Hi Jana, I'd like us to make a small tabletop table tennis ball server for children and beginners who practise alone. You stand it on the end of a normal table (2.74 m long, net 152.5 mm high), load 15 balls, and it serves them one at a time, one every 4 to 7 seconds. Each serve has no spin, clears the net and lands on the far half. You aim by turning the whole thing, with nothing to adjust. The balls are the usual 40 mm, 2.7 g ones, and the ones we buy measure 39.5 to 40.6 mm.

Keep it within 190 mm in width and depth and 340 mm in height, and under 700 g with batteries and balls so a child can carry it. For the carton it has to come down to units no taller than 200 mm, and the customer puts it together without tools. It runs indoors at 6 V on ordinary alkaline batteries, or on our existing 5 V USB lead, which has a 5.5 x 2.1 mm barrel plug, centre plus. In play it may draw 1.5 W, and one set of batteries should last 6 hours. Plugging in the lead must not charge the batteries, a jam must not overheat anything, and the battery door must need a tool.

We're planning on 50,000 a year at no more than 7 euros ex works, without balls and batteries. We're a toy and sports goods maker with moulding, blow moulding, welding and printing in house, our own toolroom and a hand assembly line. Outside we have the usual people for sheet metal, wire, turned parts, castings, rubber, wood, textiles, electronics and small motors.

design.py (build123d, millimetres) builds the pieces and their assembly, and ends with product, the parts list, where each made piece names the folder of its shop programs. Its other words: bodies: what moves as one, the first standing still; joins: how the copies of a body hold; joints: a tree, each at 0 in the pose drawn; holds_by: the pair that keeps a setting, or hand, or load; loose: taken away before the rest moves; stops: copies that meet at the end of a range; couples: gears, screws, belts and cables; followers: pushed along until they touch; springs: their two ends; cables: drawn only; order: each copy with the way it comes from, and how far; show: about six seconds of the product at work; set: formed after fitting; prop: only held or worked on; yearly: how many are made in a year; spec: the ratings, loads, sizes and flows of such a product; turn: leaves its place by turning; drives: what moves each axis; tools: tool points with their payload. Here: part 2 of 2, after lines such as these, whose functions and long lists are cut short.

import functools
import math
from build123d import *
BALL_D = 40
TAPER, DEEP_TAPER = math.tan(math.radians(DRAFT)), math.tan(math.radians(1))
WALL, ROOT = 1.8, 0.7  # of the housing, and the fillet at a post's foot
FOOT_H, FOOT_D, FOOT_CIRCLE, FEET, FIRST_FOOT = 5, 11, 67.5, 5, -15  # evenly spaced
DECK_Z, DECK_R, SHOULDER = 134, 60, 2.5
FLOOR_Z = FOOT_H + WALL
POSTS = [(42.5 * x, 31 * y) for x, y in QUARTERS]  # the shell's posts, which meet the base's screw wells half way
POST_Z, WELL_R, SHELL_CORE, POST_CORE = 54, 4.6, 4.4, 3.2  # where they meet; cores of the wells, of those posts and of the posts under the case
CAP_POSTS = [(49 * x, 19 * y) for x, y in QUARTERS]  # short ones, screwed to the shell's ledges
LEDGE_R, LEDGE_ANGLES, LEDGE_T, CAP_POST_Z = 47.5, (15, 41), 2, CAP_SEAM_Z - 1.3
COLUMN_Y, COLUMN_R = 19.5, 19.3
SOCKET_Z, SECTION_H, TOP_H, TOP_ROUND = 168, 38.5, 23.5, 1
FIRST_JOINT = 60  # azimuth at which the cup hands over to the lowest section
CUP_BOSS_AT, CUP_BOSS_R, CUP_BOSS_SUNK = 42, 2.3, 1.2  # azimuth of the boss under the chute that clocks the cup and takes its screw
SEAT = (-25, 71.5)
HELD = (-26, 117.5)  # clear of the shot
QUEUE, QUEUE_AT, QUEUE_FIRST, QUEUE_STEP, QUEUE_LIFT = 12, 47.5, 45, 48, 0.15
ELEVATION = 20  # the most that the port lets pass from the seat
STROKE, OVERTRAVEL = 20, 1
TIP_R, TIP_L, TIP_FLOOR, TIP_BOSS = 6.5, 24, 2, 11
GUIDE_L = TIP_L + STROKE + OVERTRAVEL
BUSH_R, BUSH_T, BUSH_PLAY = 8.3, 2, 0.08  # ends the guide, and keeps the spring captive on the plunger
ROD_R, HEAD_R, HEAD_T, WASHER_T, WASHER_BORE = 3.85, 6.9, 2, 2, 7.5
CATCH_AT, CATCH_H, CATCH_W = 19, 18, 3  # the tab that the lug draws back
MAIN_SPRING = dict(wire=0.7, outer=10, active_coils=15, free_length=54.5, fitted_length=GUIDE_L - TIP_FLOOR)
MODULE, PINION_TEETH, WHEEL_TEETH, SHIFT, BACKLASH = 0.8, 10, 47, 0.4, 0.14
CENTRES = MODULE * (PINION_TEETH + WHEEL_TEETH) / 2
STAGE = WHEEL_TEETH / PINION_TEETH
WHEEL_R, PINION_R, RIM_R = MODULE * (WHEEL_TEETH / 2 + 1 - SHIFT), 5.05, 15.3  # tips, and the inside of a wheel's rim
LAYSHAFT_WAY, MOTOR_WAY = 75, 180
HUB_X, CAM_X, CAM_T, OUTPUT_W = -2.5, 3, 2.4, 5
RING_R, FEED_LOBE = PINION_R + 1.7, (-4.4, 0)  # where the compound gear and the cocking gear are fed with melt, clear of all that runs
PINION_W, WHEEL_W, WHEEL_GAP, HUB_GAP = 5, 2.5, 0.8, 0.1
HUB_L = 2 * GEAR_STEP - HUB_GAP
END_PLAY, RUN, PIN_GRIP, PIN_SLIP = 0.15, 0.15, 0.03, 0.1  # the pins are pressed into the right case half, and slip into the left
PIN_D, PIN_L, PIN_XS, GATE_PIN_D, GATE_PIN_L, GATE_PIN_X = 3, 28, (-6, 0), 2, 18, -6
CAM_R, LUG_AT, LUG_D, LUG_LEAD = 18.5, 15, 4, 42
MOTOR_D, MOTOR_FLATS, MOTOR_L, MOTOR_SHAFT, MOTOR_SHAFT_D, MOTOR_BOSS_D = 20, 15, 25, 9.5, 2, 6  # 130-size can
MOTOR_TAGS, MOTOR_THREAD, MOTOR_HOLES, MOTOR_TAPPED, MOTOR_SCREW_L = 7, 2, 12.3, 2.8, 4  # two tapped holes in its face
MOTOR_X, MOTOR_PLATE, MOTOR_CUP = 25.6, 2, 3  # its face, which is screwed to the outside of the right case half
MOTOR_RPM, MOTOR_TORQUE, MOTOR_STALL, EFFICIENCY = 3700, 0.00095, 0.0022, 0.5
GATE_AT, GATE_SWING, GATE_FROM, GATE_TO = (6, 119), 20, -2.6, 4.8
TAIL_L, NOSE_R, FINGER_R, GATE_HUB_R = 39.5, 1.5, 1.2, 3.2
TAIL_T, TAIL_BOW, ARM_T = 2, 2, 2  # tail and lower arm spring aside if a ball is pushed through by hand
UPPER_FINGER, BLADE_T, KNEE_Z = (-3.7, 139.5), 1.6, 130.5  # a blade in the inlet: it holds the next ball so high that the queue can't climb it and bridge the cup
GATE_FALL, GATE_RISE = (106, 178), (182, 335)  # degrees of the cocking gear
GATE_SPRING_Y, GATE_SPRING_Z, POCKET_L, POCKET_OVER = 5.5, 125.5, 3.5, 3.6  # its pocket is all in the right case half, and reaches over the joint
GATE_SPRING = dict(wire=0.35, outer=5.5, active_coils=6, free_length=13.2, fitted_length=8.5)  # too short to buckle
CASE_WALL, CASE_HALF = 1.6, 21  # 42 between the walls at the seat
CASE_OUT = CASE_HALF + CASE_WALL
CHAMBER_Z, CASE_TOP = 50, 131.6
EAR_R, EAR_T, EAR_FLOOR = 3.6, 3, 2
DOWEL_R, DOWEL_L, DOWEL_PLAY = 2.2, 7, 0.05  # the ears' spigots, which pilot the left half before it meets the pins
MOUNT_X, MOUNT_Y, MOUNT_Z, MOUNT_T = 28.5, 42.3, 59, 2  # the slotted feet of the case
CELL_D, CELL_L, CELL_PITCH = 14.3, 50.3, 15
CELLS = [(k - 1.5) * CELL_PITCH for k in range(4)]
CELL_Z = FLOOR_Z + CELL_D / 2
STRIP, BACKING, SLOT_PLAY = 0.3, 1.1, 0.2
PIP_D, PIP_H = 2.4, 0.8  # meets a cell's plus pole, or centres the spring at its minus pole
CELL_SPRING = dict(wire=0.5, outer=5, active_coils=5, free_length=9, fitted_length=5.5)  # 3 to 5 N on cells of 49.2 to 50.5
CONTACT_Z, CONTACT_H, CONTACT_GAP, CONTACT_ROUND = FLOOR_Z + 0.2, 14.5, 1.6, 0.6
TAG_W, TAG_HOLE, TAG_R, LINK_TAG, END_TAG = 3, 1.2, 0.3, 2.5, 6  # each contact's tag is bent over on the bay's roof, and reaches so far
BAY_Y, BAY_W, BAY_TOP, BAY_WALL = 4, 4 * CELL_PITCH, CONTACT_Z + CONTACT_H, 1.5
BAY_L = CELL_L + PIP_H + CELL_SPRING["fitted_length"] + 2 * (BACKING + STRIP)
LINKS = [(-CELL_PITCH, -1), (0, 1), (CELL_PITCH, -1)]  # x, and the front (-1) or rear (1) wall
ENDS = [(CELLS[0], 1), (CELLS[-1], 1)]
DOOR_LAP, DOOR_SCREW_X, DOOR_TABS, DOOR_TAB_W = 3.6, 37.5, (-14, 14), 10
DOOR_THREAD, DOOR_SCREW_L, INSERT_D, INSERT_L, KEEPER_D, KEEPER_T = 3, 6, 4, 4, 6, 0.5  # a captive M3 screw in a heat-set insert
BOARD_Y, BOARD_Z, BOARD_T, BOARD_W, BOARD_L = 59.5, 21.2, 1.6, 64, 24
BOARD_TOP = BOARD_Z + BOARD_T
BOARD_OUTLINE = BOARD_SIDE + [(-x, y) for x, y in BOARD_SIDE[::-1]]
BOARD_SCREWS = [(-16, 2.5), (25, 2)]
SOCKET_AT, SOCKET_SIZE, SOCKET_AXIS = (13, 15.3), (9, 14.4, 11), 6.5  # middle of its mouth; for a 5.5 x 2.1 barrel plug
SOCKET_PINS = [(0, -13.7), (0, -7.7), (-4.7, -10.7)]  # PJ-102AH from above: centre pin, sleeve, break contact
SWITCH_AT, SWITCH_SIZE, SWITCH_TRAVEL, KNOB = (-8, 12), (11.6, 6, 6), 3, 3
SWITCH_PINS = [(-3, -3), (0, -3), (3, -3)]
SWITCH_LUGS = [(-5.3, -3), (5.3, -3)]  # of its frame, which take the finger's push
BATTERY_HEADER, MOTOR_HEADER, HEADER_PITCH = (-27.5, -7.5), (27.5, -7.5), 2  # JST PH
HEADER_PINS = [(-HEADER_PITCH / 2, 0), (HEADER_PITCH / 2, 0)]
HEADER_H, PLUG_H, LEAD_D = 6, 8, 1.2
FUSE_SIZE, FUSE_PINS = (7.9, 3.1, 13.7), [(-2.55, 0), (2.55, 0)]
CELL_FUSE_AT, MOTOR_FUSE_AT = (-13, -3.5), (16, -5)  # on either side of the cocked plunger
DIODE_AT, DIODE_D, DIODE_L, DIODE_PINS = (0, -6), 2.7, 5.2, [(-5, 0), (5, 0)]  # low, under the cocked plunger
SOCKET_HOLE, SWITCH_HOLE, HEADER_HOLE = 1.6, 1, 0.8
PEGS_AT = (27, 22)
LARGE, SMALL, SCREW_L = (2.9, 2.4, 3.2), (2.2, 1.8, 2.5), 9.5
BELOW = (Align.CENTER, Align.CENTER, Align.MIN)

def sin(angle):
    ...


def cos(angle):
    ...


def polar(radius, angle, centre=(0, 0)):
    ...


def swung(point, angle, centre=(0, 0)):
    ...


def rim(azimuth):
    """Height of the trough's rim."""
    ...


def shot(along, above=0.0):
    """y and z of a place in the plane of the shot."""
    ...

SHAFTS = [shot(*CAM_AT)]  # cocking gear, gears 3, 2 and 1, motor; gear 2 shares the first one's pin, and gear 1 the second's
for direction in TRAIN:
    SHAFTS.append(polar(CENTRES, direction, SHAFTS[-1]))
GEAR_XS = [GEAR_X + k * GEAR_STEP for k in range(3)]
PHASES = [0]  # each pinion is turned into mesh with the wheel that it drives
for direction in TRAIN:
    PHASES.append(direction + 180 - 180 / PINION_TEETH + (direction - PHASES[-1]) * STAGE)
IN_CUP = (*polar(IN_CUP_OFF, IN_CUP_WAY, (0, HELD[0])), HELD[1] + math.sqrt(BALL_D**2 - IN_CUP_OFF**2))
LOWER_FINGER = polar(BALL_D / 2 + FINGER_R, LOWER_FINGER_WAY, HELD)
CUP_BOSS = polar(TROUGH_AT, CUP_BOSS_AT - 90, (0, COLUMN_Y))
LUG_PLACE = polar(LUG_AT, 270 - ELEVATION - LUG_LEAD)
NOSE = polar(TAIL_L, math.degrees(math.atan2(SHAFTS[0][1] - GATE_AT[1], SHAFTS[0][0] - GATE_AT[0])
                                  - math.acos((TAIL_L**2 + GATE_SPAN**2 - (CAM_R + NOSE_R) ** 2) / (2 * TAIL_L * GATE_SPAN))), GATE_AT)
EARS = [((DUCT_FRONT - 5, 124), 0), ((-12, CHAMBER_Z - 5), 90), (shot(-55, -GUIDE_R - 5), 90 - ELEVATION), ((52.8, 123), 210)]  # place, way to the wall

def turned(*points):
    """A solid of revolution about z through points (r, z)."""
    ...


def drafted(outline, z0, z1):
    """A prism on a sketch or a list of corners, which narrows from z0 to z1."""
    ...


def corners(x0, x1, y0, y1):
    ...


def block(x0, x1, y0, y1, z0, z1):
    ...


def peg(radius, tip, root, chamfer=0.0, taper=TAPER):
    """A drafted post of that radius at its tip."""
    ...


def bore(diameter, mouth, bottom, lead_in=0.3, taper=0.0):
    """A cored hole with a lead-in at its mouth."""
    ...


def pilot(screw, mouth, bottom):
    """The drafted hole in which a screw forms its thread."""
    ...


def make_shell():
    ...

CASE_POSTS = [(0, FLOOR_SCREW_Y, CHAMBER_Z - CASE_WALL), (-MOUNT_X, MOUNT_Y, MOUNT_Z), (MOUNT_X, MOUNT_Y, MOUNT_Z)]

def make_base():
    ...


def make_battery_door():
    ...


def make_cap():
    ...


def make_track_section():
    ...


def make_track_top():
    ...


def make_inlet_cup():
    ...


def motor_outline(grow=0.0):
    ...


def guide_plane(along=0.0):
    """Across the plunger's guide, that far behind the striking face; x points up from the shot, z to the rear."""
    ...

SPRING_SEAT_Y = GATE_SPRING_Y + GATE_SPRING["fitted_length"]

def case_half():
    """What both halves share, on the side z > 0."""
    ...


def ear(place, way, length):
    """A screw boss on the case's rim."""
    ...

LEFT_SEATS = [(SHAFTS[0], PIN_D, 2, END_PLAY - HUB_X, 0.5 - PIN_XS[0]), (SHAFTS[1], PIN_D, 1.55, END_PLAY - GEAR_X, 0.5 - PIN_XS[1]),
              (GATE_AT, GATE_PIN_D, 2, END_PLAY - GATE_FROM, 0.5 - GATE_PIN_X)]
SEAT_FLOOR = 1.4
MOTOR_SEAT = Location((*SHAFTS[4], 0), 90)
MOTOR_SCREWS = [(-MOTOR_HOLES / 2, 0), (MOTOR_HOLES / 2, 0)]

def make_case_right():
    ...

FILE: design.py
def make_case_left():
    with BuildPart() as part:
        add(case_half())
        for place, way in EARS:
            add(ear(place, way, DOWEL_L + EAR_FLOOR))
            with Locations(place):
                add(bore(2 * (DOWEL_R + DOWEL_PLAY + TAPER * DOWEL_L), 0, DOWEL_L, 0.6, TAPER), mode=Mode.SUBTRACT)
                add(bore(SMALL[2], DOWEL_L + EAR_FLOOR, DOWEL_L, 0.2), mode=Mode.SUBTRACT)

        # A rib closes the gate spring's pocket
        middle = SPRING_SEAT_Y - POCKET_L / 2
        add(drafted(corners(middle - 0.7, middle + 0.7, GATE_SPRING_Z - 3, CASE_TOP - 0.5), CASE_HALF + 0.5, POCKET_OVER + 0.2))

        # Ribs brace the gear pins' posts against each other and across
        with Locations(Location((*SHAFTS[0], 0), LAYSHAFT_WAY)):
            for outline in (corners(0, CENTRES, -0.7, 0.7), *[corners(at - 0.7, at + 0.7, -11, 11) for at in (0, CENTRES)]):
                add(drafted(outline, CASE_HALF + 0.5, 1.2 - HUB_X))

        # Hollow posts take the far ends of the pins and keep gears and gate in place
        for place, pin, wall, tip, bottom in LEFT_SEATS:
            with Locations(place):
                add(peg(pin / 2 + wall, tip, CASE_HALF + 0.5, 0.2))
                add(bore(pin + PIN_SLIP, tip, bottom, 0.7), mode=Mode.SUBTRACT)
                add(peg(pin / 2 + wall - 1.2, bottom + SEAT_FLOOR, CASE_OUT), mode=Mode.SUBTRACT)
        mirror(about=Plane.XY, mode=Mode.REPLACE)
    return part.part


def teeth(count, shift, tip):
    """An involute spur gear of 20 degrees, with a tooth on +x."""
    pitch = MODULE * count / 2
    base, root = pitch * cos(20), pitch + MODULE * (shift - 1.25)

    def flank(radius):
        involute = lambda angle: math.tan(angle) - angle
        half = (MODULE * (math.pi / 2 + 2 * shift * math.tan(math.radians(20))) - BACKLASH / 2) / (2 * pitch)
        return math.degrees(half + involute(math.radians(20)) - involute(math.acos(min(base / radius, 1))))

    start = max(base, root)
    radii = (start, start + 0.4 * (tip - start), tip)
    edges = []
    for k in range(count):
        at = lambda radius, side, k=k: Vector(*polar(radius, 360 * k / count + side * flank(radius)))
        edges += [Edge.make_three_point_arc(*[at(r, -1) for r in radii]),
                  Edge.make_line(at(tip, -1), at(tip, 1)),
                  Edge.make_three_point_arc(*[at(r, 1) for r in radii[::-1]]),
                  Edge.make_three_point_arc(at(start, 1), polar(root, 360 * (k + 0.5) / count), at(start, -1, k + 1))]
    return Face(Wire(edges))


def make_pinion():
    with BuildPart() as part:
        extrude(teeth(PINION_TEETH, SHIFT, PINION_R), PINION_W)
        add(bore(MOTOR_SHAFT_D - 0.06, PINION_W, 0), mode=Mode.SUBTRACT)
    return part.part


def make_compound_gear():
    """The wheel is dished, so that the next gear on the same pin stands in it, inside a stiffening ring."""
    face = PINION_W + WHEEL_W
    with BuildPart() as part:
        extrude(teeth(PINION_TEETH, SHIFT, PINION_R), PINION_W)
        extrude(Pos(0, 0, PINION_W) * teeth(WHEEL_TEETH, -SHIFT, WHEEL_R), WHEEL_W)
        add(turned((0, face), (0, HUB_L), (RIM_R - 0.2, HUB_L), (RIM_R, face)), mode=Mode.SUBTRACT)
        add(turned((RING_R - 0.9, HUB_L), (RING_R - 0.7, face), (RING_R + 0.7, face), (RING_R + 0.9, HUB_L)))
        add(bore(PIN_D + RUN, HUB_L, 0), mode=Mode.SUBTRACT)
    return part.part


def gate_angle(turn):
    """How far the gate has swung when the cocking gear has turned so far."""
    eased = lambda start, end: (1 - cos(180 * min(max((turn - start) / (end - start), 0), 1))) / 2
    return GATE_SWING * (eased(*GATE_FALL) - eased(*GATE_RISE))


def cam_point(turn):
    """Where the gate's nose touches the cam at that turn."""
    def nose(t):
        y, z = swung(NOSE, gate_angle(t), GATE_AT)
        return Vector(*swung((y - SHAFTS[0][0], z - SHAFTS[0][1]), -t))

    way = (nose(turn + 0.01) - nose(turn - 0.01)).normalized()
    return nose(turn) + Vector(way.Y, -way.X) * NOSE_R


def make_cocking_gear():
    back = CAM_X + CAM_T
    face, hub = back + OUTPUT_W, GEAR_XS[1] - HUB_GAP
    start, end = GATE_FALL[0], GATE_RISE[1]
    with BuildPart() as part:
        with BuildSketch(Plane.XY.offset(CAM_X)):
            with BuildLine():
                Spline(*[cam_point(start + (end - start) * k / 40) for k in range(41)])
                ThreePointArc(cam_point(end), cam_point((start + end + 360) / 2), cam_point(start))
            make_face()
        extrude(amount=CAM_T)
        extrude(Pos(0, 0, back) * teeth(WHEEL_TEETH, -SHIFT, WHEEL_R), OUTPUT_W)
        add(turned((0, face), (0, hub), (3.1, hub), (3.3, back + 1.2), (RIM_R - 0.2, back + 1.2), (RIM_R, face)), mode=Mode.SUBTRACT)
        add(peg(3, HUB_X, CAM_X, 0.3))
        with Locations(FEED_LOBE):
            add(drafted(corners(-1.2, 1.7, -0.9, 0.9), CAM_X, HUB_X))
        add(bore(PIN_D + RUN, hub, HUB_X), mode=Mode.SUBTRACT)
        add(peg(PIN_D / 2 + 0.3, HUB_X + 2, HUB_X), mode=Mode.SUBTRACT)  # a well for grease, which shortens the bore
        with Locations(LUG_PLACE):
            add(peg(LUG_D / 2, HUB_X + 0.5, CAM_X, 0.3))
            add(peg(0.7, HUB_X + 2, face), mode=Mode.SUBTRACT)
    return part.part


def gate_outline(fingers):
    """The hub with its tail, which bows round the cam, and with or without its two fingers."""
    y, z = GATE_AT
    with BuildSketch() as sketch:
        with Locations(GATE_AT):
            Circle(GATE_HUB_R)
        with Locations(NOSE):
            Circle(NOSE_R)
        SlotArc(Edge.make_three_point_arc((y + TAIL_T, z), (y - TAIL_BOW, z - TAIL_L / 2), NOSE), TAIL_T)
        if fingers:
            with Locations(LOWER_FINGER):
                Circle(FINGER_R)
            SlotArc(Edge.make_line(GATE_AT, LOWER_FINGER), ARM_T)
            knee = (UPPER_FINGER[0], KNEE_Z)
            SlotArc(Edge.make_line(knee, UPPER_FINGER), BLADE_T)
            Polygon((y + 1, z), (GATE_SPRING_Y, GATE_SPRING_Z - 3), (GATE_SPRING_Y, GATE_SPRING_Z + 2.8),
                    (knee[0], KNEE_Z + 1.2), polar(BLADE_T / 2 - 0.1, 245, knee), (y - 3.6, z + 7.5), (y - 2.6, z), align=None)
            fillet(sketch.vertices().sort_by_distance((knee[0] + BLADE_T / 2, KNEE_Z + 1, 0))[0], BLADE_T / 2)
        fillet(sketch.vertices().filter_by(lambda v: z - GATE_HUB_R - 0.1 < v.Y < z - 1), 0.5)
    return sketch.sketch


def make_gate():
    with BuildPart() as part:
        add(drafted(gate_outline(fingers=True), 0, -GATE_FROM))
        mirror(about=Plane.XY)
        add(drafted(gate_outline(fingers=False), 0, GATE_TO))  # hub and tail are wider, and reach the cam
        # A tapered blade, on whose root the spring's end coil is pushed tight
        grip = GATE_SPRING["outer"] / 2 - GATE_SPRING["wire"] + 0.04
        with Locations(Plane(origin=(GATE_SPRING_Y, GATE_SPRING_Z, 0), x_dir=(0, 1, 0), z_dir=(1, 0, 0))):
            add(turned((0, -0.5), (grip, -0.5), (grip, 0.8), (grip - 1, 2.2), (0, 2.2)) & block(-grip - 1, grip + 1, -0.8, 0.8, -1, 3))
        with Locations(GATE_AT):
            add(bore(GATE_PIN_D + RUN, GATE_TO, GATE_FROM), mode=Mode.SUBTRACT)
    return part.part


# The plunger's pieces have their striking face at z = 0 and run rearward along +z.


def make_plunger_tip():
    with BuildPart() as part:
        add(peg(TIP_R - TAPER * TIP_L, 0, TIP_L, 0.8))
        add(drafted([(0, -CATCH_W / 2), (CATCH_H, -CATCH_W / 2), (CATCH_H, CATCH_W / 2), (0, CATCH_W / 2)], TIP_L, CATCH_AT))
        with BuildSketch(Plane.XZ):
            Polygon((TIP_R - 1, CATCH_AT - 8), (CATCH_H - 7, CATCH_AT), (TIP_R - 1, CATCH_AT), align=None)
        extrude(amount=0.8, both=True)
        add(peg(MAIN_SPRING["outer"] / 2 + 0.1, TIP_FLOOR, TIP_L), mode=Mode.SUBTRACT)
        add(peg(2.3, TIP_BOSS, TIP_FLOOR, 0.3))
        add(pilot(SMALL, TIP_BOSS, TIP_FLOOR), mode=Mode.SUBTRACT)
    return part.part


HEAD_AT = GUIDE_L + BUSH_T + WASHER_T


def make_plunger():
    with BuildPart() as part:
        add(peg(ROD_R - TAPER * (HEAD_AT - TIP_BOSS + 1), TIP_BOSS - 1, HEAD_AT))
        with Locations((0, 0, HEAD_AT)):
            Cylinder(HEAD_R, HEAD_T, align=BELOW)
        add(peg(2.25, TIP_BOSS + 2, HEAD_AT + HEAD_T), mode=Mode.SUBTRACT)
        add(bore(4.8, TIP_BOSS - 1, TIP_BOSS, 0.1), mode=Mode.SUBTRACT)
        add(bore(SMALL[2], TIP_BOSS + 2, TIP_BOSS), mode=Mode.SUBTRACT)
    return part.part


def ring(outer, inner, length):
    with BuildPart() as part:
        with BuildSketch():
            Circle(outer / 2)
            Circle(inner / 2, mode=Mode.SUBTRACT)
        extrude(amount=length)
    return part.part


def make_guide_bush():
    with BuildPart() as part:
        Cylinder(BUSH_R, BUSH_T, align=BELOW)
        chamfer(part.edges().filter_by(GeomType.CIRCLE), 0.3)
        add(bore(2 * (ROD_R + 0.2), BUSH_T, 0), mode=Mode.SUBTRACT)
    return part.part


def make_stop_washer():
    return ring(2 * HEAD_R, WASHER_BORE, WASHER_T)


def coil(spring):
    return ring(spring["outer"], spring["outer"] - 2 * spring["wire"], spring["fitted_length"])


def make_main_spring():
    return coil(MAIN_SPRING)


def make_gate_spring():
    return coil(GATE_SPRING)


def make_gear_pin():
    return make_pin(PIN_D, PIN_L)


def make_gate_pin():
    return make_pin(GATE_PIN_D, GATE_PIN_L)


# ---------------------------------------------------------------- electrics

PIP_Y = CELL_Z - CONTACT_Z
LINK_PIPS = (-CELL_PITCH / 2, CELL_PITCH / 2)


def tag_top(reach):
    """Where a tag ends in the flat."""
    return CONTACT_H + BAY_WALL + reach - 2 * TAG_R + math.pi / 2 * (TAG_R + STRIP / 2)


def contact(pips, reach, bent=True):
    """A plate on z = 0 with a pip toward each cell; its tag is bent over, or straight as stamped. An end contact's has a solder hole."""
    knee, eye = CONTACT_H + BAY_WALL - TAG_R, len(pips) == 1
    with BuildPart() as part:
        with BuildSketch():
            with Locations((0, CONTACT_H / 2)):
                RectangleRounded(len(pips) * CELL_PITCH - CONTACT_GAP, CONTACT_H, CONTACT_ROUND)
            Polygon(*corners(-TAG_W / 2, TAG_W / 2, CONTACT_H, knee if bent else tag_top(reach)), align=None)
            if eye and not bent:
                with Locations((0, tag_top(reach) - TAG_W / 2)):
                    Circle(TAG_HOLE / 2, mode=Mode.SUBTRACT)
        extrude(amount=STRIP)
        for z, mode in ((STRIP, Mode.ADD), (0, Mode.SUBTRACT)):
            with Locations(*[(x, PIP_Y, z) for x in pips]):
                Cone(PIP_D / 2 + PIP_H, PIP_D / 2, PIP_H, align=BELOW, mode=mode)
        if bent:
            with BuildSketch(Plane.YZ):
                with Locations((knee, -TAG_R)):
                    Circle(TAG_R + STRIP)
                    Circle(TAG_R, mode=Mode.SUBTRACT)
                    Rectangle(1, 1, align=(Align.MIN, Align.MIN), mode=Mode.INTERSECT)
                Polygon(*corners(knee + TAG_R, knee + TAG_R + STRIP, -reach, -TAG_R), align=None)
            extrude(amount=TAG_W / 2, both=True)
            if eye:
                with Locations((0, knee, TAG_W / 2 - reach)):
                    Cylinder(TAG_HOLE / 2, 2, rotation=(90, 0, 0), mode=Mode.SUBTRACT)
    return part.part


def make_link_contact():
    return contact(LINK_PIPS, LINK_TAG)


def make_end_contact():
    return contact((0,), END_TAG)


def make_cell_spring():
    return coil(CELL_SPRING)


def pins(at, offsets):
    return [(at[0] + x, at[1] + y) for x, y in offsets]


PIN_HOLES = [(pins(SOCKET_AT, SOCKET_PINS), SOCKET_HOLE), (pins(SWITCH_AT, SWITCH_PINS + SWITCH_LUGS) + pins(DIODE_AT, DIODE_PINS), SWITCH_HOLE),
             (pins(BATTERY_HEADER, HEADER_PINS) + pins(MOTOR_HEADER, HEADER_PINS)
              + pins(CELL_FUSE_AT, FUSE_PINS) + pins(MOTOR_FUSE_AT, FUSE_PINS), HEADER_HOLE)]


def make_power_board():
    with BuildPart() as part:
        with BuildSketch():
            Polygon(*BOARD_OUTLINE, align=None)
            for places, diameter in [*PIN_HOLES, (BOARD_SCREWS, SMALL[2])]:
                with Locations(*places):
                    Circle(diameter / 2, mode=Mode.SUBTRACT)
        extrude(amount=BOARD_T)
    return part.part


def legs(places, diameter):
    """Solder pins that reach through the board under a part."""
    return [Solid.make_cylinder(diameter / 2, BOARD_T + 1.5, Plane(origin=(x, y, -BOARD_T - 1.5))) for x, y in places]


def make_socket():
    w, length, high = SOCKET_SIZE
    with BuildPart() as part:
        add(block(-w / 2, w / 2, -3.5, 0, 0, high))
        with BuildSketch(Plane.XZ):
            Rectangle(w - 0.2, SOCKET_AXIS, align=(Align.CENTER, Align.MIN))
            with Locations((0, SOCKET_AXIS)):
                Circle(w / 2 - 0.1)
        extrude(amount=length)
        add(block(SOCKET_PINS[2][0] - 0.7, 0, SOCKET_PINS[2][1] - 1.2, SOCKET_PINS[2][1] + 1.2, 0, 4))
        with BuildSketch(Plane.XZ):
            with Locations((0, SOCKET_AXIS)):
                Circle(3.25)
                Circle(1, mode=Mode.SUBTRACT)
        extrude(amount=9, mode=Mode.SUBTRACT)
        add(legs(SOCKET_PINS, 1.4))
    return part.part


def make_switch():
    w, depth, high = SWITCH_SIZE
    with BuildPart() as part:
        add(block(-w / 2, w / 2, -depth, 0, 0, high))
        add(block(-(KNOB + SWITCH_TRAVEL) / 2, (KNOB + SWITCH_TRAVEL) / 2, -3, 0, (high - KNOB) / 2 - 0.05, (high + KNOB) / 2 + 0.05), mode=Mode.SUBTRACT)
        add(block(-KNOB / 2 - SWITCH_TRAVEL, KNOB / 2 + SWITCH_TRAVEL, -3.05, -0.95, 0.95, high - 0.95), mode=Mode.SUBTRACT)
        add(legs(SWITCH_PINS + SWITCH_LUGS, 0.8))
    return part.part


def make_switch_knob():
    high = SWITCH_SIZE[2]
    with BuildPart() as part:
        add(block(-KNOB / 2, KNOB / 2, -1, 8, (high - KNOB) / 2, (high + KNOB) / 2))
        chamfer(part.edges().group_by(Axis.Y)[-1], 0.4)
        add(block(-(KNOB + SWITCH_TRAVEL) / 2, (KNOB + SWITCH_TRAVEL) / 2, -3, -1, 1, high - 1))
    return part.part


def plug_body(grow=0.0):
    """JST PH plug with its key rib."""
    return block(-2.4 - grow, 2.4 + grow, -1.6 - grow, 1.6 + grow, 1.2, PLUG_H) + block(-0.5 - grow, 0.5 + grow, 0, 2.4, 1.2, PLUG_H)


def make_header():
    with BuildPart() as part:
        add(block(-2.95, 2.95, -2.25, 2.25, 0, HEADER_H))
        add(plug_body(), mode=Mode.SUBTRACT)
        add(legs(HEADER_PINS, 0.6))
    return part.part


def make_plug():
    with BuildPart() as part:
        add(plug_body(0.02))
        add(block(-2.9, 2.9, -2.2, 2.2, PLUG_H - 1, PLUG_H))
    return part.part


def make_fuse():
    """Radial resettable fuse, upright on the board."""
    w, thick, high = FUSE_SIZE
    with BuildPart() as part:
        with BuildSketch(Plane.XZ):
            with Locations((0, high / 2)):
                RectangleRounded(w, high, 0.8)
        extrude(amount=thick / 2, both=True)
        add(legs(FUSE_PINS, 0.5))
    return part.part


def make_diode():
    """DO-41 diode, lying on the board with its wires bent down."""
    r = DIODE_D / 2
    with BuildPart() as part:
        with Locations((0, 0, r)):
            Cylinder(r, DIODE_L, rotation=(0, 90, 0))
        add(block(DIODE_PINS[0][0] - 0.3, DIODE_PINS[1][0] + 0.3, -0.3, 0.3, r - 0.3, r + 0.3))
        add([block(x - 0.3, x + 0.3, -0.3, 0.3, -BOARD_T - 1.5, r + 0.3) for x, _ in DIODE_PINS])
    return part.part


def make_motor():
    with BuildPart() as part:
        extrude(motor_outline(), -MOTOR_L)
        Cylinder(MOTOR_BOSS_D / 2, 1.6, align=BELOW)
        with Locations(*[(x, y, -MOTOR_TAPPED) for x, y in MOTOR_SCREWS]):
            Cylinder(MOTOR_THREAD / 2, MOTOR_TAPPED, align=BELOW, mode=Mode.SUBTRACT)
        with Locations((0, 0, -MOTOR_L - 2)):
            Cylinder(5, 2, align=BELOW)
        for side in (-1, 1):
            add(block(side * MOTOR_TAGS - 0.15, side * MOTOR_TAGS + 0.15, -1, 1, -MOTOR_L - 5, -MOTOR_L))
        with Locations((0, 0, -MOTOR_L - 0.1)):
            Cylinder(MOTOR_SHAFT_D / 2 + 0.02, MOTOR_L + 2, align=BELOW, mode=Mode.SUBTRACT)
    return part.part


def make_motor_shaft():
    r = MOTOR_SHAFT_D / 2
    return turned((0, -MOTOR_L), (r, -MOTOR_L), (r, MOTOR_SHAFT - 0.2), (r - 0.2, MOTOR_SHAFT), (0, MOTOR_SHAFT))


def make_capacitor():
    with BuildPart() as part:
        Cylinder(2.5, 2.4)
        fillet(part.edges().filter_by(GeomType.CIRCLE), 1)
        Cylinder(0.25, 2 * MOTOR_TAGS - 0.3, rotation=(0, 90, 0))
    return part.part


def make_cell():
    r = CELL_D / 2
    return turned((0, 0), (r - 0.4, 0), (r, 0.5), (r, CELL_L - 1.7), (r - 0.4, CELL_L - 1.2), (2.55, CELL_L - 1.2), (2.55, CELL_L), (0, CELL_L))


# ---------------------------------------------------------------- standard parts


def make_pin(diameter, length):
    r, edge = diameter / 2, diameter / 10
    return turned((0, 0), (r - edge, 0), (r, edge), (r, length - edge), (r - edge, length), (0, length))


def make_screw(diameter, length):
    """Thread-forming pan head screw."""
    r, head, high = diameter / 2, 0.95 * diameter, 0.83 * diameter
    with BuildPart() as part:
        add(turned((0, -length), (0.2 * r, -length), (r, 0.8 * diameter - length), (r, 0), (head, 0), (head, 0.58 * high), (0.66 * head, high), (0, high)))
        with BuildSketch(Plane.XY.offset(high)):
            Rectangle(head, 0.18 * diameter)
            Rectangle(0.18 * diameter, head)
        extrude(amount=-0.55 * high, mode=Mode.SUBTRACT)
    return part.part


def make_pan_screw(diameter, length, head):
    """ISO 7045 pan head screw."""
    r, edge, high = diameter / 2, 0.12 * diameter, 0.8 * diameter
    with BuildPart() as part:
        add(turned((0, -length), (r - edge, -length), (r, edge - length), (r, 0), (head / 2, 0), (head / 2, 0.46 * high), (0.29 * head, high), (0, high)))
        with BuildSketch(Plane.XY.offset(high)):
            Rectangle(head / 2, 0.18 * diameter)
            Rectangle(0.18 * diameter, head / 2)
        extrude(amount=-r, mode=Mode.SUBTRACT)
    return part.part


def make_insert():
    return turned((DOOR_THREAD / 2, 0), (DOOR_THREAD / 2, -INSERT_L), (INSERT_D / 2, -INSERT_L), (INSERT_D / 2, 0))


def make_ball():
    with BuildPart() as part:
        Sphere(BALL_D / 2)
    return part.part


# ---------------------------------------------------------------- places


def on_shaft(place=(0, 0), x=0.0, angle=0.0):
    """A piece drawn about z, on an axis along the product's x."""
    return Plane.YZ.location * Location((*place, x), angle)


def in_guide(along=0.0):
    return on_shaft() * guide_plane(along).location


def on_board(place=(0, 0), z=BOARD_TOP):
    return Location((place[0], BOARD_Y + place[1], z))


def in_bay(x, end):
    """A contact on the bay's front (-1) or rear (1) wall."""
    return Plane(origin=(x, BAY_Y + end * (BAY_L / 2 - BACKING), CONTACT_Z), x_dir=(end, 0, 0), z_dir=(0, -end, 0)).location


def at_minus_pole(k, ahead=0.0):
    """On the contact behind a cell; the cells lie head to foot."""
    return in_bay(CELLS[k], (-1) ** k) * Location((0, PIP_Y, STRIP + ahead))


def queued(k):
    azimuth = QUEUE_FIRST + k * QUEUE_STEP
    return (*polar(QUEUE_AT, azimuth - 90, (0, COLUMN_Y)), rim(azimuth) + QUEUE_LIFT)


def stacked(k):
    return Location((0, COLUMN_Y, SOCKET_Z + k * SECTION_H), FIRST_JOINT - 90 + k * 180)


def on_motor(x, place=(0, 0)):
    """On the motor's axis or beside it, facing as its shaft does."""
    return on_shaft() * MOTOR_SEAT * Location((*place, x)) * UPSIDE_DOWN


UPSIDE_DOWN = Rotation(180, 0, 0)

if __name__ == "__main__":
    ball, section, gear, cell = make_ball(), make_track_section(), make_compound_gear(), make_cell()
    link, end, header, plug = make_link_contact(), make_end_contact(), make_header(), make_plug()
    pin, spring, large, small = make_gear_pin(), make_cell_spring(), make_screw(LARGE[0], SCREW_L), make_screw(SMALL[0], SCREW_L)
    motor_screw = make_pan_screw(MOTOR_THREAD, MOTOR_SCREW_L, 4)
    assembly = Compound(children=[
        Location() * make_base(),  # Base-1
        Location() * make_battery_door(),  # Battery door-1
        Location() * make_shell(),  # Shell-1
        Location() * make_cap(),  # Cap-1
        Location() * make_inlet_cup(),  # Inlet cup-1
        *[stacked(k) * section for k in range(3)],  # Track section
        stacked(3) * make_track_top(),  # Track top-1
        on_shaft() * make_case_right(),  # Case right-1
        on_shaft() * make_case_left(),  # Case left-1
        on_motor(MOTOR_X) * make_motor(),  # Motor-1
        on_motor(MOTOR_X) * make_motor_shaft(),  # Motor shaft-1
        on_motor(MOTOR_X + MOTOR_L + 3.5) * make_capacitor(),  # Capacitor-1
        on_shaft(SHAFTS[4], MOTOR_X - MOTOR_SHAFT, PHASES[4]) * make_pinion(),  # Pinion-1
        *[on_shaft(SHAFTS[k + 1], GEAR_XS[k], PHASES[k + 1]) * gear for k in (2, 1, 0)],  # Compound gear
        *[on_shaft(SHAFTS[k], PIN_XS[k]) * pin for k in (0, 1)],  # Gear pin
        on_shaft(SHAFTS[0]) * make_cocking_gear(),  # Cocking gear-1
        on_shaft() * make_gate(),  # Gate-1
        on_shaft(GATE_AT, GATE_PIN_X) * make_gate_pin(),  # Gate pin-1
        Location((0, GATE_SPRING_Y, GATE_SPRING_Z), (-90, 0, 0)) * make_gate_spring(),  # Gate spring-1
        in_guide() * make_plunger_tip(),  # Plunger tip-1
        in_guide() * make_plunger(),  # Plunger-1
        in_guide(GUIDE_L) * make_guide_bush(),  # Guide bush-1
        in_guide(HEAD_AT - WASHER_T) * make_stop_washer(),  # Stop washer-1
        in_guide(TIP_FLOOR) * make_main_spring(),  # Main spring-1
        *[in_bay(x, side) * link for x, side in LINKS],  # Link contact
        *[in_bay(x, side) * end for x, side in ENDS],  # End contact
        *[at_minus_pole(k) * spring for k in range(4)],  # Cell spring
        *[at_minus_pole(k, CELL_SPRING["fitted_length"]) * cell for k in range(4)],  # Cell
        on_board(z=BOARD_Z) * make_power_board(),  # Power board-1
        on_board(SOCKET_AT) * make_socket(),  # DC socket-1
        on_board(SWITCH_AT) * make_switch(),  # Switch-1
        on_board((SWITCH_AT[0] + SWITCH_TRAVEL / 2, SWITCH_AT[1])) * make_switch_knob(),  # Switch knob-1
        on_board(BATTERY_HEADER) * header,  # Battery header-1
        on_board(MOTOR_HEADER) * header,  # Motor header-1
        on_board(CELL_FUSE_AT) * make_fuse(),  # Cell fuse-1
        on_board(MOTOR_FUSE_AT) * make_fuse(),  # Motor fuse-1
        on_board(DIODE_AT) * make_diode(),  # Diode-1
        *[on_board(place) * plug for place in (BATTERY_HEADER, MOTOR_HEADER)],  # Plug
        *[Location((x, y, POST_Z - 2)) * UPSIDE_DOWN * large for x, y in POSTS],  # Housing screw
        *[Location((x, y, CAP_POST_Z - WALL)) * UPSIDE_DOWN * large for x, y in CAP_POSTS],  # Housing screw
        Location((*CUP_BOSS, DECK_Z - WALL - CUP_BOSS_SUNK)) * UPSIDE_DOWN * small,  # Cup screw-1
        *[Location((x, y, z + (MOUNT_T if x else CASE_WALL))) * large for x, y, z in CASE_POSTS],  # Mounting screw
        *[on_shaft(place, -DOWEL_L - EAR_FLOOR) * UPSIDE_DOWN * small for place, _ in EARS],  # Case screw
        *[on_motor(MOTOR_X - MOTOR_PLATE, place) * motor_screw for place in MOTOR_SCREWS],  # Motor screw
        in_guide(TIP_BOSS + 2) * small,  # Plunger screw-1
        *[on_board(place) * small for place in BOARD_SCREWS],  # Board screw
        Location((DOOR_SCREW_X, BAY_Y, FLOOR_Z + KEEPER_T)) * UPSIDE_DOWN * make_insert(),  # Door insert-1
        Location((DOOR_SCREW_X, BAY_Y, FLOOR_Z)) * ring(KEEPER_D, DOOR_THREAD, KEEPER_T),  # Retaining washer-1
        Location((DOOR_SCREW_X, BAY_Y, FOOT_H)) * UPSIDE_DOWN * make_pan_screw(DOOR_THREAD, DOOR_SCREW_L, 5.6),  # Door screw-1
        *[Location(place) * ball for place in [(0, *SEAT), (0, *HELD), IN_CUP, *map(queued, range(QUEUE))]],  # Ball
    ])


def copies(name, *numbers):
    return [f"{name}-{n}" for n in numbers]


def moulded(name, material, finish):
    return {name: {"folder": name.lower().replace(" ", "_"), "material": material, "finish": finish}}


def put(names, way, travel):
    return {"put": [names] if isinstance(names, str) else names, "from": way, "travel": travel}


def hinge(name, moves, place, x):
    return {"name": name, "type": "hinge", "on": "frame", "moves": moves, "at": [x, *place], "axis": [1, 0, 0]}


def lead(colour, *points):
    """A 26 AWG wire through places, each with its direction."""
    return {"d": LEAD_D, "finish": f"{colour} plastic", "through": [["frame", list(place), list(way)] for place, way in points]}


def plug_pin(header, side):
    return header[0] + side * HEADER_PITCH / 2, BOARD_Y + header[1], BOARD_TOP + PLUG_H


def motor_lead(colour, side):
    """From a tag down beside the can, between the pegs, and between the base's well and the case's post."""
    (y, z), tag_x, pegs_z, apart = SHAFTS[4], MOTOR_X + MOTOR_L + 4, BAY_TOP + BAY_WALL + 4, side * (LEAD_D / 2 + 0.05)
    x, end = PEGS_AT[0] + apart, plug_pin(MOTOR_HEADER, side)
    return lead(colour,
                ((tag_x, y - 1, z + side * MOTOR_TAGS), FRONT),
                ((tag_x + apart, y - 7 - apart, z + side * MOTOR_TAGS - 6), DOWN),
                ((tag_x + apart, y - 7 - apart, z - 20), DOWN),
                ((x, PEGS_AT[1] - 12, pegs_z + 12), DOWN),
                ((x, PEGS_AT[1], pegs_z), REAR),
                ((x + 7.5, MOUNT_Y - 5, pegs_z + 4), (0.4, 1, 0.5)),
                ((x + 8, MOUNT_Y + 6, end[2] + 10), (-0.5, 0.8, 0.6)),
                ((end[0], end[1] + 0.5, end[2] + 7), DOWN),
                (end, DOWN))


def battery_lead(colour, side):
    x, y, z = side * CELLS[-1], BAY_Y + BAY_L / 2 - BACKING + END_TAG - TAG_W / 2, BAY_TOP + BAY_WALL + STRIP
    end = plug_pin(BATTERY_HEADER, side)
    if side > 0:
        way = [((x - 6, y + 1, z + 6), LEFT), ((-8, MOUNT_Y + 1, z + 6), (-1, 0.3, 0.2)), ((-17, MOUNT_Y + 8, end[2] + 7), (-0.6, 0.6, 0.7))]
    else:
        way = [((x + 1.5, MOUNT_Y - 1, z + 11), (0.1, 0.7, 1)), ((x - 0.5, MOUNT_Y + 8, end[2] + 12), (-0.6, 0.7, 0.6))]
    return lead(colour, ((x, y, z), UP), *way, ((end[0], end[1], end[2] + 5), DOWN), (end, DOWN))


GREEN, GREY, BLACK, IVORY = "#66c02c plastic", "#878c94 plastic", "#141416 plastic", "#f0ead8 plastic"
UP, DOWN, LEFT, RIGHT, FRONT, REAR = (0, 0, 1), (0, 0, -1), (-1, 0, 0), (1, 0, 0), (0, -1, 0), (0, 1, 0)
AHEAD, ABACK = (0, -cos(ELEVATION), sin(ELEVATION)), (0, cos(ELEVATION), -sin(ELEVATION))
RATIO = STAGE**4
FLIGHT, SHOW_SPEED = 300, 54  # mm; degrees a second

RELEASE = 96  # degrees of the cocking gear at which the lug slips off the tab
MOTOR = "brushed DC motor, size 130, 6 V, 3700 rpm, 0.95 mNm, 0.19 A, 6500 rpm unloaded, knurled 2 mm shaft, two M2 holes in its face"
SWITCH = "slide switch, one pole, right angle, with frame lugs, 3 mm travel, 1 A 30 V"
GEARS = ["motor", "gear 1", "gear 2", "gear 3", "serve"]
MESHES = ["Pinion-1", *copies("Compound gear", 1, 2, 3), "Cocking gear-1"]
PINS = [*copies("Gear pin", 1, 2), "Gate pin-1"]
SPRUNG = ["End contact-1", *copies("Link contact", 1, 2, 3)]  # the contacts at the cells' minus poles
BOARD_PARTS = ["DC socket-1", "Switch-1", "Battery header-1", "Motor header-1", "Cell fuse-1", "Motor fuse-1", "Diode-1"]
COLUMN_STACK = ["Cap-1", *copies("Track section", 1, 2, 3), "Track top-1"]


def serving(start, end, **others):
    return {"move": {"serve": end, **others}, "seconds": round((end - start) / SHOW_SPEED, 2), "steady": True}


def carrier(k):
    """The piece that a queued ball lies on."""
    return ["Inlet cup-1", *COLUMN_STACK[1:]][int((QUEUE_FIRST + k * QUEUE_STEP - FIRST_JOINT + 180) // 180)]


product = {
    "name": "Table tennis ball server",
    "yearly": 50000,
    "pieces": {
        **moulded("Base", "ABS", GREEN),
        **moulded("Battery door", "ABS", GREEN),
        **moulded("Shell", "ABS", "white plastic"),
        **moulded("Cap", "ABS", GREEN),
        **moulded("Inlet cup", "ABS", GREY),
        **moulded("Track section", "ABS", GREY),
        **moulded("Track top", "ABS", GREY),
        **moulded("Case right", "ABS", BLACK),
        **moulded("Case left", "ABS", BLACK),
        **moulded("Pinion", "acetal (POM)", IVORY),
        **moulded("Compound gear", "acetal (POM)", IVORY),
        **moulded("Cocking gear", "acetal (POM)", IVORY),
        **moulded("Gate", "acetal (POM)", BLACK),
        **moulded("Plunger", "acetal (POM)", BLACK),
        **moulded("Plunger tip", "acetal (POM)", BLACK),
        **moulded("Guide bush", "acetal (POM)", BLACK),
        "Stop washer": {"folder": "stop_washer", "material": "rubber NBR", "finish": "black rubber"},
        "Main spring": {"folder": "main_spring", "material": "spring steel", "finish": "steel"},
        "Gate spring": {"folder": "gate_spring", "material": "spring steel", "finish": "steel"},
        "Cell spring": {"folder": "cell_spring", "material": "spring steel", "finish": "nickel"},
        "Gear pin": {"folder": "gear_pin", "material": "stainless steel 304", "finish": "steel"},
        "Gate pin": {"folder": "gate_pin", "material": "stainless steel 304", "finish": "steel"},
        "Link contact": {"folder": "link_contact", "material": "steel DC01", "finish": "nickel", "set": True},
        "End contact": {"folder": "end_contact", "material": "steel DC01", "finish": "nickel", "set": True},
        "Power board": {"folder": "power_board", "material": "FR4", "finish": "green plastic"},
        "Motor": {"bought": MOTOR, "material": "steel", "finish": "zinc steel", "grams": 16,
                  "threads": [{"male": False, "d": MOTOR_THREAD, "pitch": 0.4, "from": [x, y, 0], "to": [x, y, -MOTOR_TAPPED]} for x, y in MOTOR_SCREWS]},
        "Motor shaft": {"bought": MOTOR, "material": "steel", "finish": "steel", "grams": 0.9},
        "Capacitor": {"bought": "ceramic disc capacitor 100 nF 50 V", "finish": "#c8822c plastic", "grams": 0.2},
        "DC socket": {"bought": "DC socket PJ-102AH, for a 5.5 x 2.1 plug, with break contact, 24 V 5 A", "finish": "black plastic", "grams": 1.3},
        "Switch": {"bought": SWITCH, "finish": "zinc steel", "grams": 0.8},
        "Switch knob": {"bought": SWITCH, "finish": "black plastic", "grams": 0.2},
        "Battery header": {"bought": "JST B2B-PH-K header, 2 poles, 2 A", "finish": "white plastic", "grams": 0.2},
        "Motor header": {"bought": "JST B2B-PH-K header, 2 poles, 2 A", "finish": "white plastic", "grams": 0.2},
        "Plug": {"bought": "JST PHR-2 keyed plug, 2 poles, 2 A", "finish": "white plastic", "grams": 0.2},
        "Cell fuse": {"bought": "radial resettable fuse, holds 0.5 A, trips at 1 A", "finish": "#d8a020 plastic", "grams": 0.4},
        "Motor fuse": {"bought": "radial resettable fuse, holds 0.1 A, trips at 0.2 A", "finish": "#d8a020 plastic", "grams": 0.4},
        "Diode": {"bought": "diode 1N4001, 1 A 50 V, DO-41", "finish": "black plastic", "grams": 0.3},
        "Cell": {"bought": "CELL AA", "grams": 23},
        "Housing screw": {"bought": f"TAPPING {LARGE[0]}x{SCREW_L}"},
        "Mounting screw": {"bought": f"TAPPING {LARGE[0]}x{SCREW_L}"},
        "Case screw": {"bought": f"TAPPING {SMALL[0]}x{SCREW_L}"},
        "Cup screw": {"bought": f"TAPPING {SMALL[0]}x{SCREW_L}"},
        "Motor screw": {"bought": f"ISO7045 M{MOTOR_THREAD}x{MOTOR_SCREW_L}"},
        "Plunger screw": {"bought": f"TAPPING {SMALL[0]}x{SCREW_L}"},
        "Board screw": {"bought": f"TAPPING {SMALL[0]}x{SCREW_L}"},
        "Door screw": {"bought": f"ISO7045 M{DOOR_THREAD}x{DOOR_SCREW_L}"},
        "Door insert": {"bought": f"INSERT M{DOOR_THREAD}x{INSERT_L}"},
        "Retaining washer": {"bought": f"nylon retaining washer for M{DOOR_THREAD}, {KEEPER_D} x {KEEPER_T}", "material": "PA6", "finish": "white plastic", "grams": 0.02},
        "Ball": {"bought": "table tennis ball 40 mm", "material": "ABS", "finish": "#ffae1c plastic", "grams": 2.7, "prop": True},
    },
    "bodies": {
        "frame": ["Base-1"],
        "cocking gear": ["Cocking gear-1"],
        "third gear": ["Compound gear-3"],
        "second gear": ["Compound gear-2"],
        "first gear": ["Compound gear-1"],
        "rotor": ["Motor shaft-1", "Pinion-1"],
        "plunger": ["Plunger-1", "Plunger tip-1", "Stop washer-1", "Plunger screw-1"],
        "gate": ["Gate-1"],
        "knob": ["Switch knob-1"],
        "seated ball": ["Ball-1"],
    },
    "joins": [
        # The guide bush is shut in between the case halves, and needs no join.
        *[[name, "Case right-1", "press"] for name in PINS],
        ["Pinion-1", "Motor shaft-1", "press"],
        ["Capacitor-1", "Motor-1", "solder"],
        *[[name, "Power board-1", "solder"] for name in BOARD_PARTS],
        # The plugs hold by their headers' friction locks, and pull out by hand
        ["Plug-1", "Battery header-1", "press"],
        ["Plug-2", "Motor header-1", "press"],
        *[[f"Cell spring-{k + 1}", name, "solder"] for k, name in enumerate(SPRUNG)],
        *[[name, "Base-1", "stake"] for name in (*SPRUNG, "End contact-2")],
        ["Door insert-1", "Base-1", "press"],
        # The track's sections are push fits that come off by hand for packing: spigot, key and weight hold them, and the grip only takes up play
        *[[upper, lower, "press"] for lower, upper in zip(COLUMN_STACK, COLUMN_STACK[1:])],
        ["Ball-3", "Inlet cup-1", "rests"],
        ["Ball-3", "Ball-2", "rests"],
        *[[f"Ball-{k + 4}", carrier(k), "rests"] for k in range(QUEUE)],
        *[[f"Ball-{k + 4}", f"Ball-{k + 3}", "rests"] for k in range(QUEUE)],
    ],
    "joints": [
        hinge("serve", "cocking gear", SHAFTS[0], CAM_X),
        hinge("gear 3", "third gear", SHAFTS[1], GEAR_XS[0] + PINION_W),
        hinge("gear 2", "second gear", SHAFTS[2], GEAR_XS[1] + PINION_W),
        hinge("gear 1", "first gear", SHAFTS[3], GEAR_XS[2] + PINION_W),
        hinge("motor", "rotor", SHAFTS[4], MOTOR_X),
        {**hinge("gate", "gate", GATE_AT, 0), "range": [0, GATE_SWING]},
        {"name": "plunger", "type": "slide", "on": "frame", "moves": "plunger", "at": [0, *shot(-BALL_D / 2 - TIP_L)], "axis": ABACK, "range": [0, STROKE + OVERTRAVEL]},
        {"name": "switch", "type": "slide", "on": "frame", "moves": "knob", "at": [SWITCH_AT[0], BOARD_Y + SWITCH_AT[1] - 2, BOARD_TOP + SWITCH_SIZE[2] / 2],
         "axis": LEFT, "range": [0, SWITCH_TRAVEL], "holds_by": ["Switch knob-1", "Switch-1"]},
        {"name": "shot", "type": "slide", "on": "frame", "moves": "seated ball", "at": [0, *SEAT], "axis": AHEAD, "range": [0, FLIGHT], "loose": True},
    ],
    "stops": [
        {"joint": "plunger", "at": 0, "between": ["Stop washer-1", "Guide bush-1"]},
        {"joint": "plunger", "at": STROKE + OVERTRAVEL, "between": ["Plunger tip-1", "Guide bush-1"]},
        {"joint": "switch", "at": 0, "between": ["Switch knob-1", "Switch-1"]},
        {"joint": "switch", "at": SWITCH_TRAVEL, "between": ["Switch knob-1", "Switch-1"]},
    ],
    "couples": [{"follows": GEARS[k], "drive": GEARS[k + 1], "ratio": -STAGE, "between": MESHES[k:k + 2]} for k in (3, 2, 1, 0)],
    "followers": [
        {"joint": "plunger", "between": ["Plunger tip-1", "Cocking gear-1"], "toward": -1},
        {"joint": "gate", "between": ["Gate-1", "Cocking gear-1"], "toward": 1},
    ],
    "springs": [
        {"copy": "Main spring-1", "from": ["frame", [0, *shot(-BALL_D / 2 - GUIDE_L)]], "to": ["plunger", [0, *shot(-BALL_D / 2 - TIP_FLOOR)]]},
        {"copy": "Gate spring-1", "from": ["frame", [0, SPRING_SEAT_Y, GATE_SPRING_Z]], "to": ["gate", [0, GATE_SPRING_Y, GATE_SPRING_Z]]},
    ],
    "drives": [{"joint": "serve", "by": ["Motor-1", "Motor shaft-1"],
                "rated": round(MOTOR_TORQUE * RATIO * EFFICIENCY, 2), "peak": round(MOTOR_STALL * RATIO * EFFICIENCY, 2), "speed": round(6 * MOTOR_RPM / RATIO)}],
    "tools": [{"on": "Plunger tip-1", "at": [0, *shot(-BALL_D / 2)], "payload_kg": 0.0027}],
    # One rail: 6 V from four AA cells, or 5 V from the DC socket, whose break contact cuts the cells off.
    # The motor is rated 0.19 A and stalls at 0.44 A; here it draws 0.12 A while cocking, 2.1 s on 5 V, and 0.07 A on average.
    # Cells: end contacts, red and black leads, Plug-1, battery header, and at once a resettable fuse (holds 0.5 A, trips at 1 A), ahead of the socket.
    # From cells or socket: a second resettable fuse (holds 0.1 A, trips at 0.2 A; a stall on 5 V draws 0.28 A), slide switch, flywheel diode.
    # Motor: motor header, Plug-2, red and black leads between two pegs on the base; it is wired to turn clockwise, seen from its shaft.
    # The switch is the stop. No brake, encoder or sensor.
    "cables": [battery_lead("red", 1), battery_lead("black", -1), motor_lead("red", 1), motor_lead("black", -1)],
    "order": [
        {"group": "motor", "steps": [{"put": ["Motor-1", "Motor shaft-1"]}, put("Capacitor-1", RIGHT, 8)]},
        {"group": "plunger", "steps": [{"put": ["Plunger-1"]}, put("Stop washer-1", AHEAD, 42), put("Guide bush-1", AHEAD, 40), put("Main spring-1", AHEAD, 40),
                                       put("Plunger tip-1", AHEAD, 25), put("Plunger screw-1", ABACK, 52)]},
        {"group": "gate", "steps": [{"put": ["Gate-1"]}, put("Gate spring-1", REAR, 8)]},
        {"group": "mechanism", "steps": [
            {"put": ["Case right-1"]},
            put(PINS, LEFT, 40),
            put("@motor", RIGHT, 15),
            put(copies("Motor screw", 1, 2), LEFT, 40),
            put("Pinion-1", LEFT, 30),  # pressed flush with the shaft's end, whose tail stands on an anvil
            *[put(name, LEFT, 35) for name in (*copies("Compound gear", 1, 2, 3), "Cocking gear-1", "@gate", "@plunger")],
            put("Case left-1", LEFT, 40),
            put(copies("Case screw", 1, 2, 3, 4), LEFT, 30),
        ]},
        {"group": "deck", "steps": [{"put": ["Cap-1"]}, put("Inlet cup-1", UP, 48), put("Cup screw-1", DOWN, 30)]},
        {"group": "cover", "steps": [{"put": ["Shell-1"]}, put("@deck", UP, 25), put(copies("Housing screw", 5, 6, 7, 8), DOWN, 115)]},
        {"group": "board", "steps": [{"put": ["Power board-1"]}, put(["Switch-1", "Switch knob-1"], UP, 8),
                                     put(["DC socket-1", "Battery header-1", "Motor header-1", "Cell fuse-1", "Motor fuse-1", "Diode-1"], UP, 8)]},
        *[{"group": f"contact {k + 1}", "steps": [{"put": [name]}, put(f"Cell spring-{k + 1}", (0, -(-1) ** k, 0), 5)]} for k, name in enumerate(SPRUNG)],
        {"put": ["Base-1"]},
        put("Door insert-1", DOWN, 10),
        *[put(name, DOWN, 30) for name in (*[f"@contact {k + 1}" for k in range(4)], "End contact-2")],
        put("@board", UP, 100),
        put(copies("Board screw", 1, 2), UP, 100),
        put("@mechanism", UP, 80),
        put(copies("Mounting screw", 1, 2, 3), UP, 95),
        put(copies("Plug", 1, 2), UP, 12),
        put("@cover", UP, 125),
        put(copies("Housing screw", 1, 2, 3, 4), DOWN, 60),
        put(copies("Cell", 1, 2, 3, 4), DOWN, 25),  # each is tilted in against its spring
        put("Retaining washer-1", DOWN, 10),
        {"put": ["Battery door-1"], "turn": {"at": [-BAY_W / 2 - DOOR_LAP, BAY_Y, FLOOR_Z], "axis": [0, 1, 0], "angle": 6}, "path": [[3, 0, -0.3], [0, 0, -15]]},
        put("Door screw-1", DOWN, 15),
        put("Ball-1", AHEAD, 75),
        {"put": ["Ball-2"], "path": [[0, 0.7, 4], [0, 0, 76]]},
        put("Ball-3", UP, 40),
        *[put(name, UP, 40) for name in COLUMN_STACK[1:]],
        *[{"put": [f"Ball-{k + 4}"], "path": [[0, 0, 24], [*polar(60, QUEUE_FIRST + k * QUEUE_STEP - 90), 0]]} for k in range(QUEUE)],
    ],
    "show": [
        {"move": {"switch": SWITCH_TRAVEL}, "seconds": 0.3},
        serving(0, RELEASE),
        serving(RELEASE, GATE_FALL[1], shot=FLIGHT),
        {"move": {"shot": 0}, "seconds": 0.02},
        serving(GATE_FALL[1], 360 + RELEASE),
        serving(360 + RELEASE, 360 + GATE_FALL[1], shot=FLIGHT),
    ],
    "spec": {"size": [160, None, 305], "grams": 533, "volts": 6, "watts": 1.5, "run_hours": 6,
             "work": [{"drive": "serve", "by": "motor", "out": "plunger", "travel": STROKE, "newtons": 8, "rated": 230}]},
}
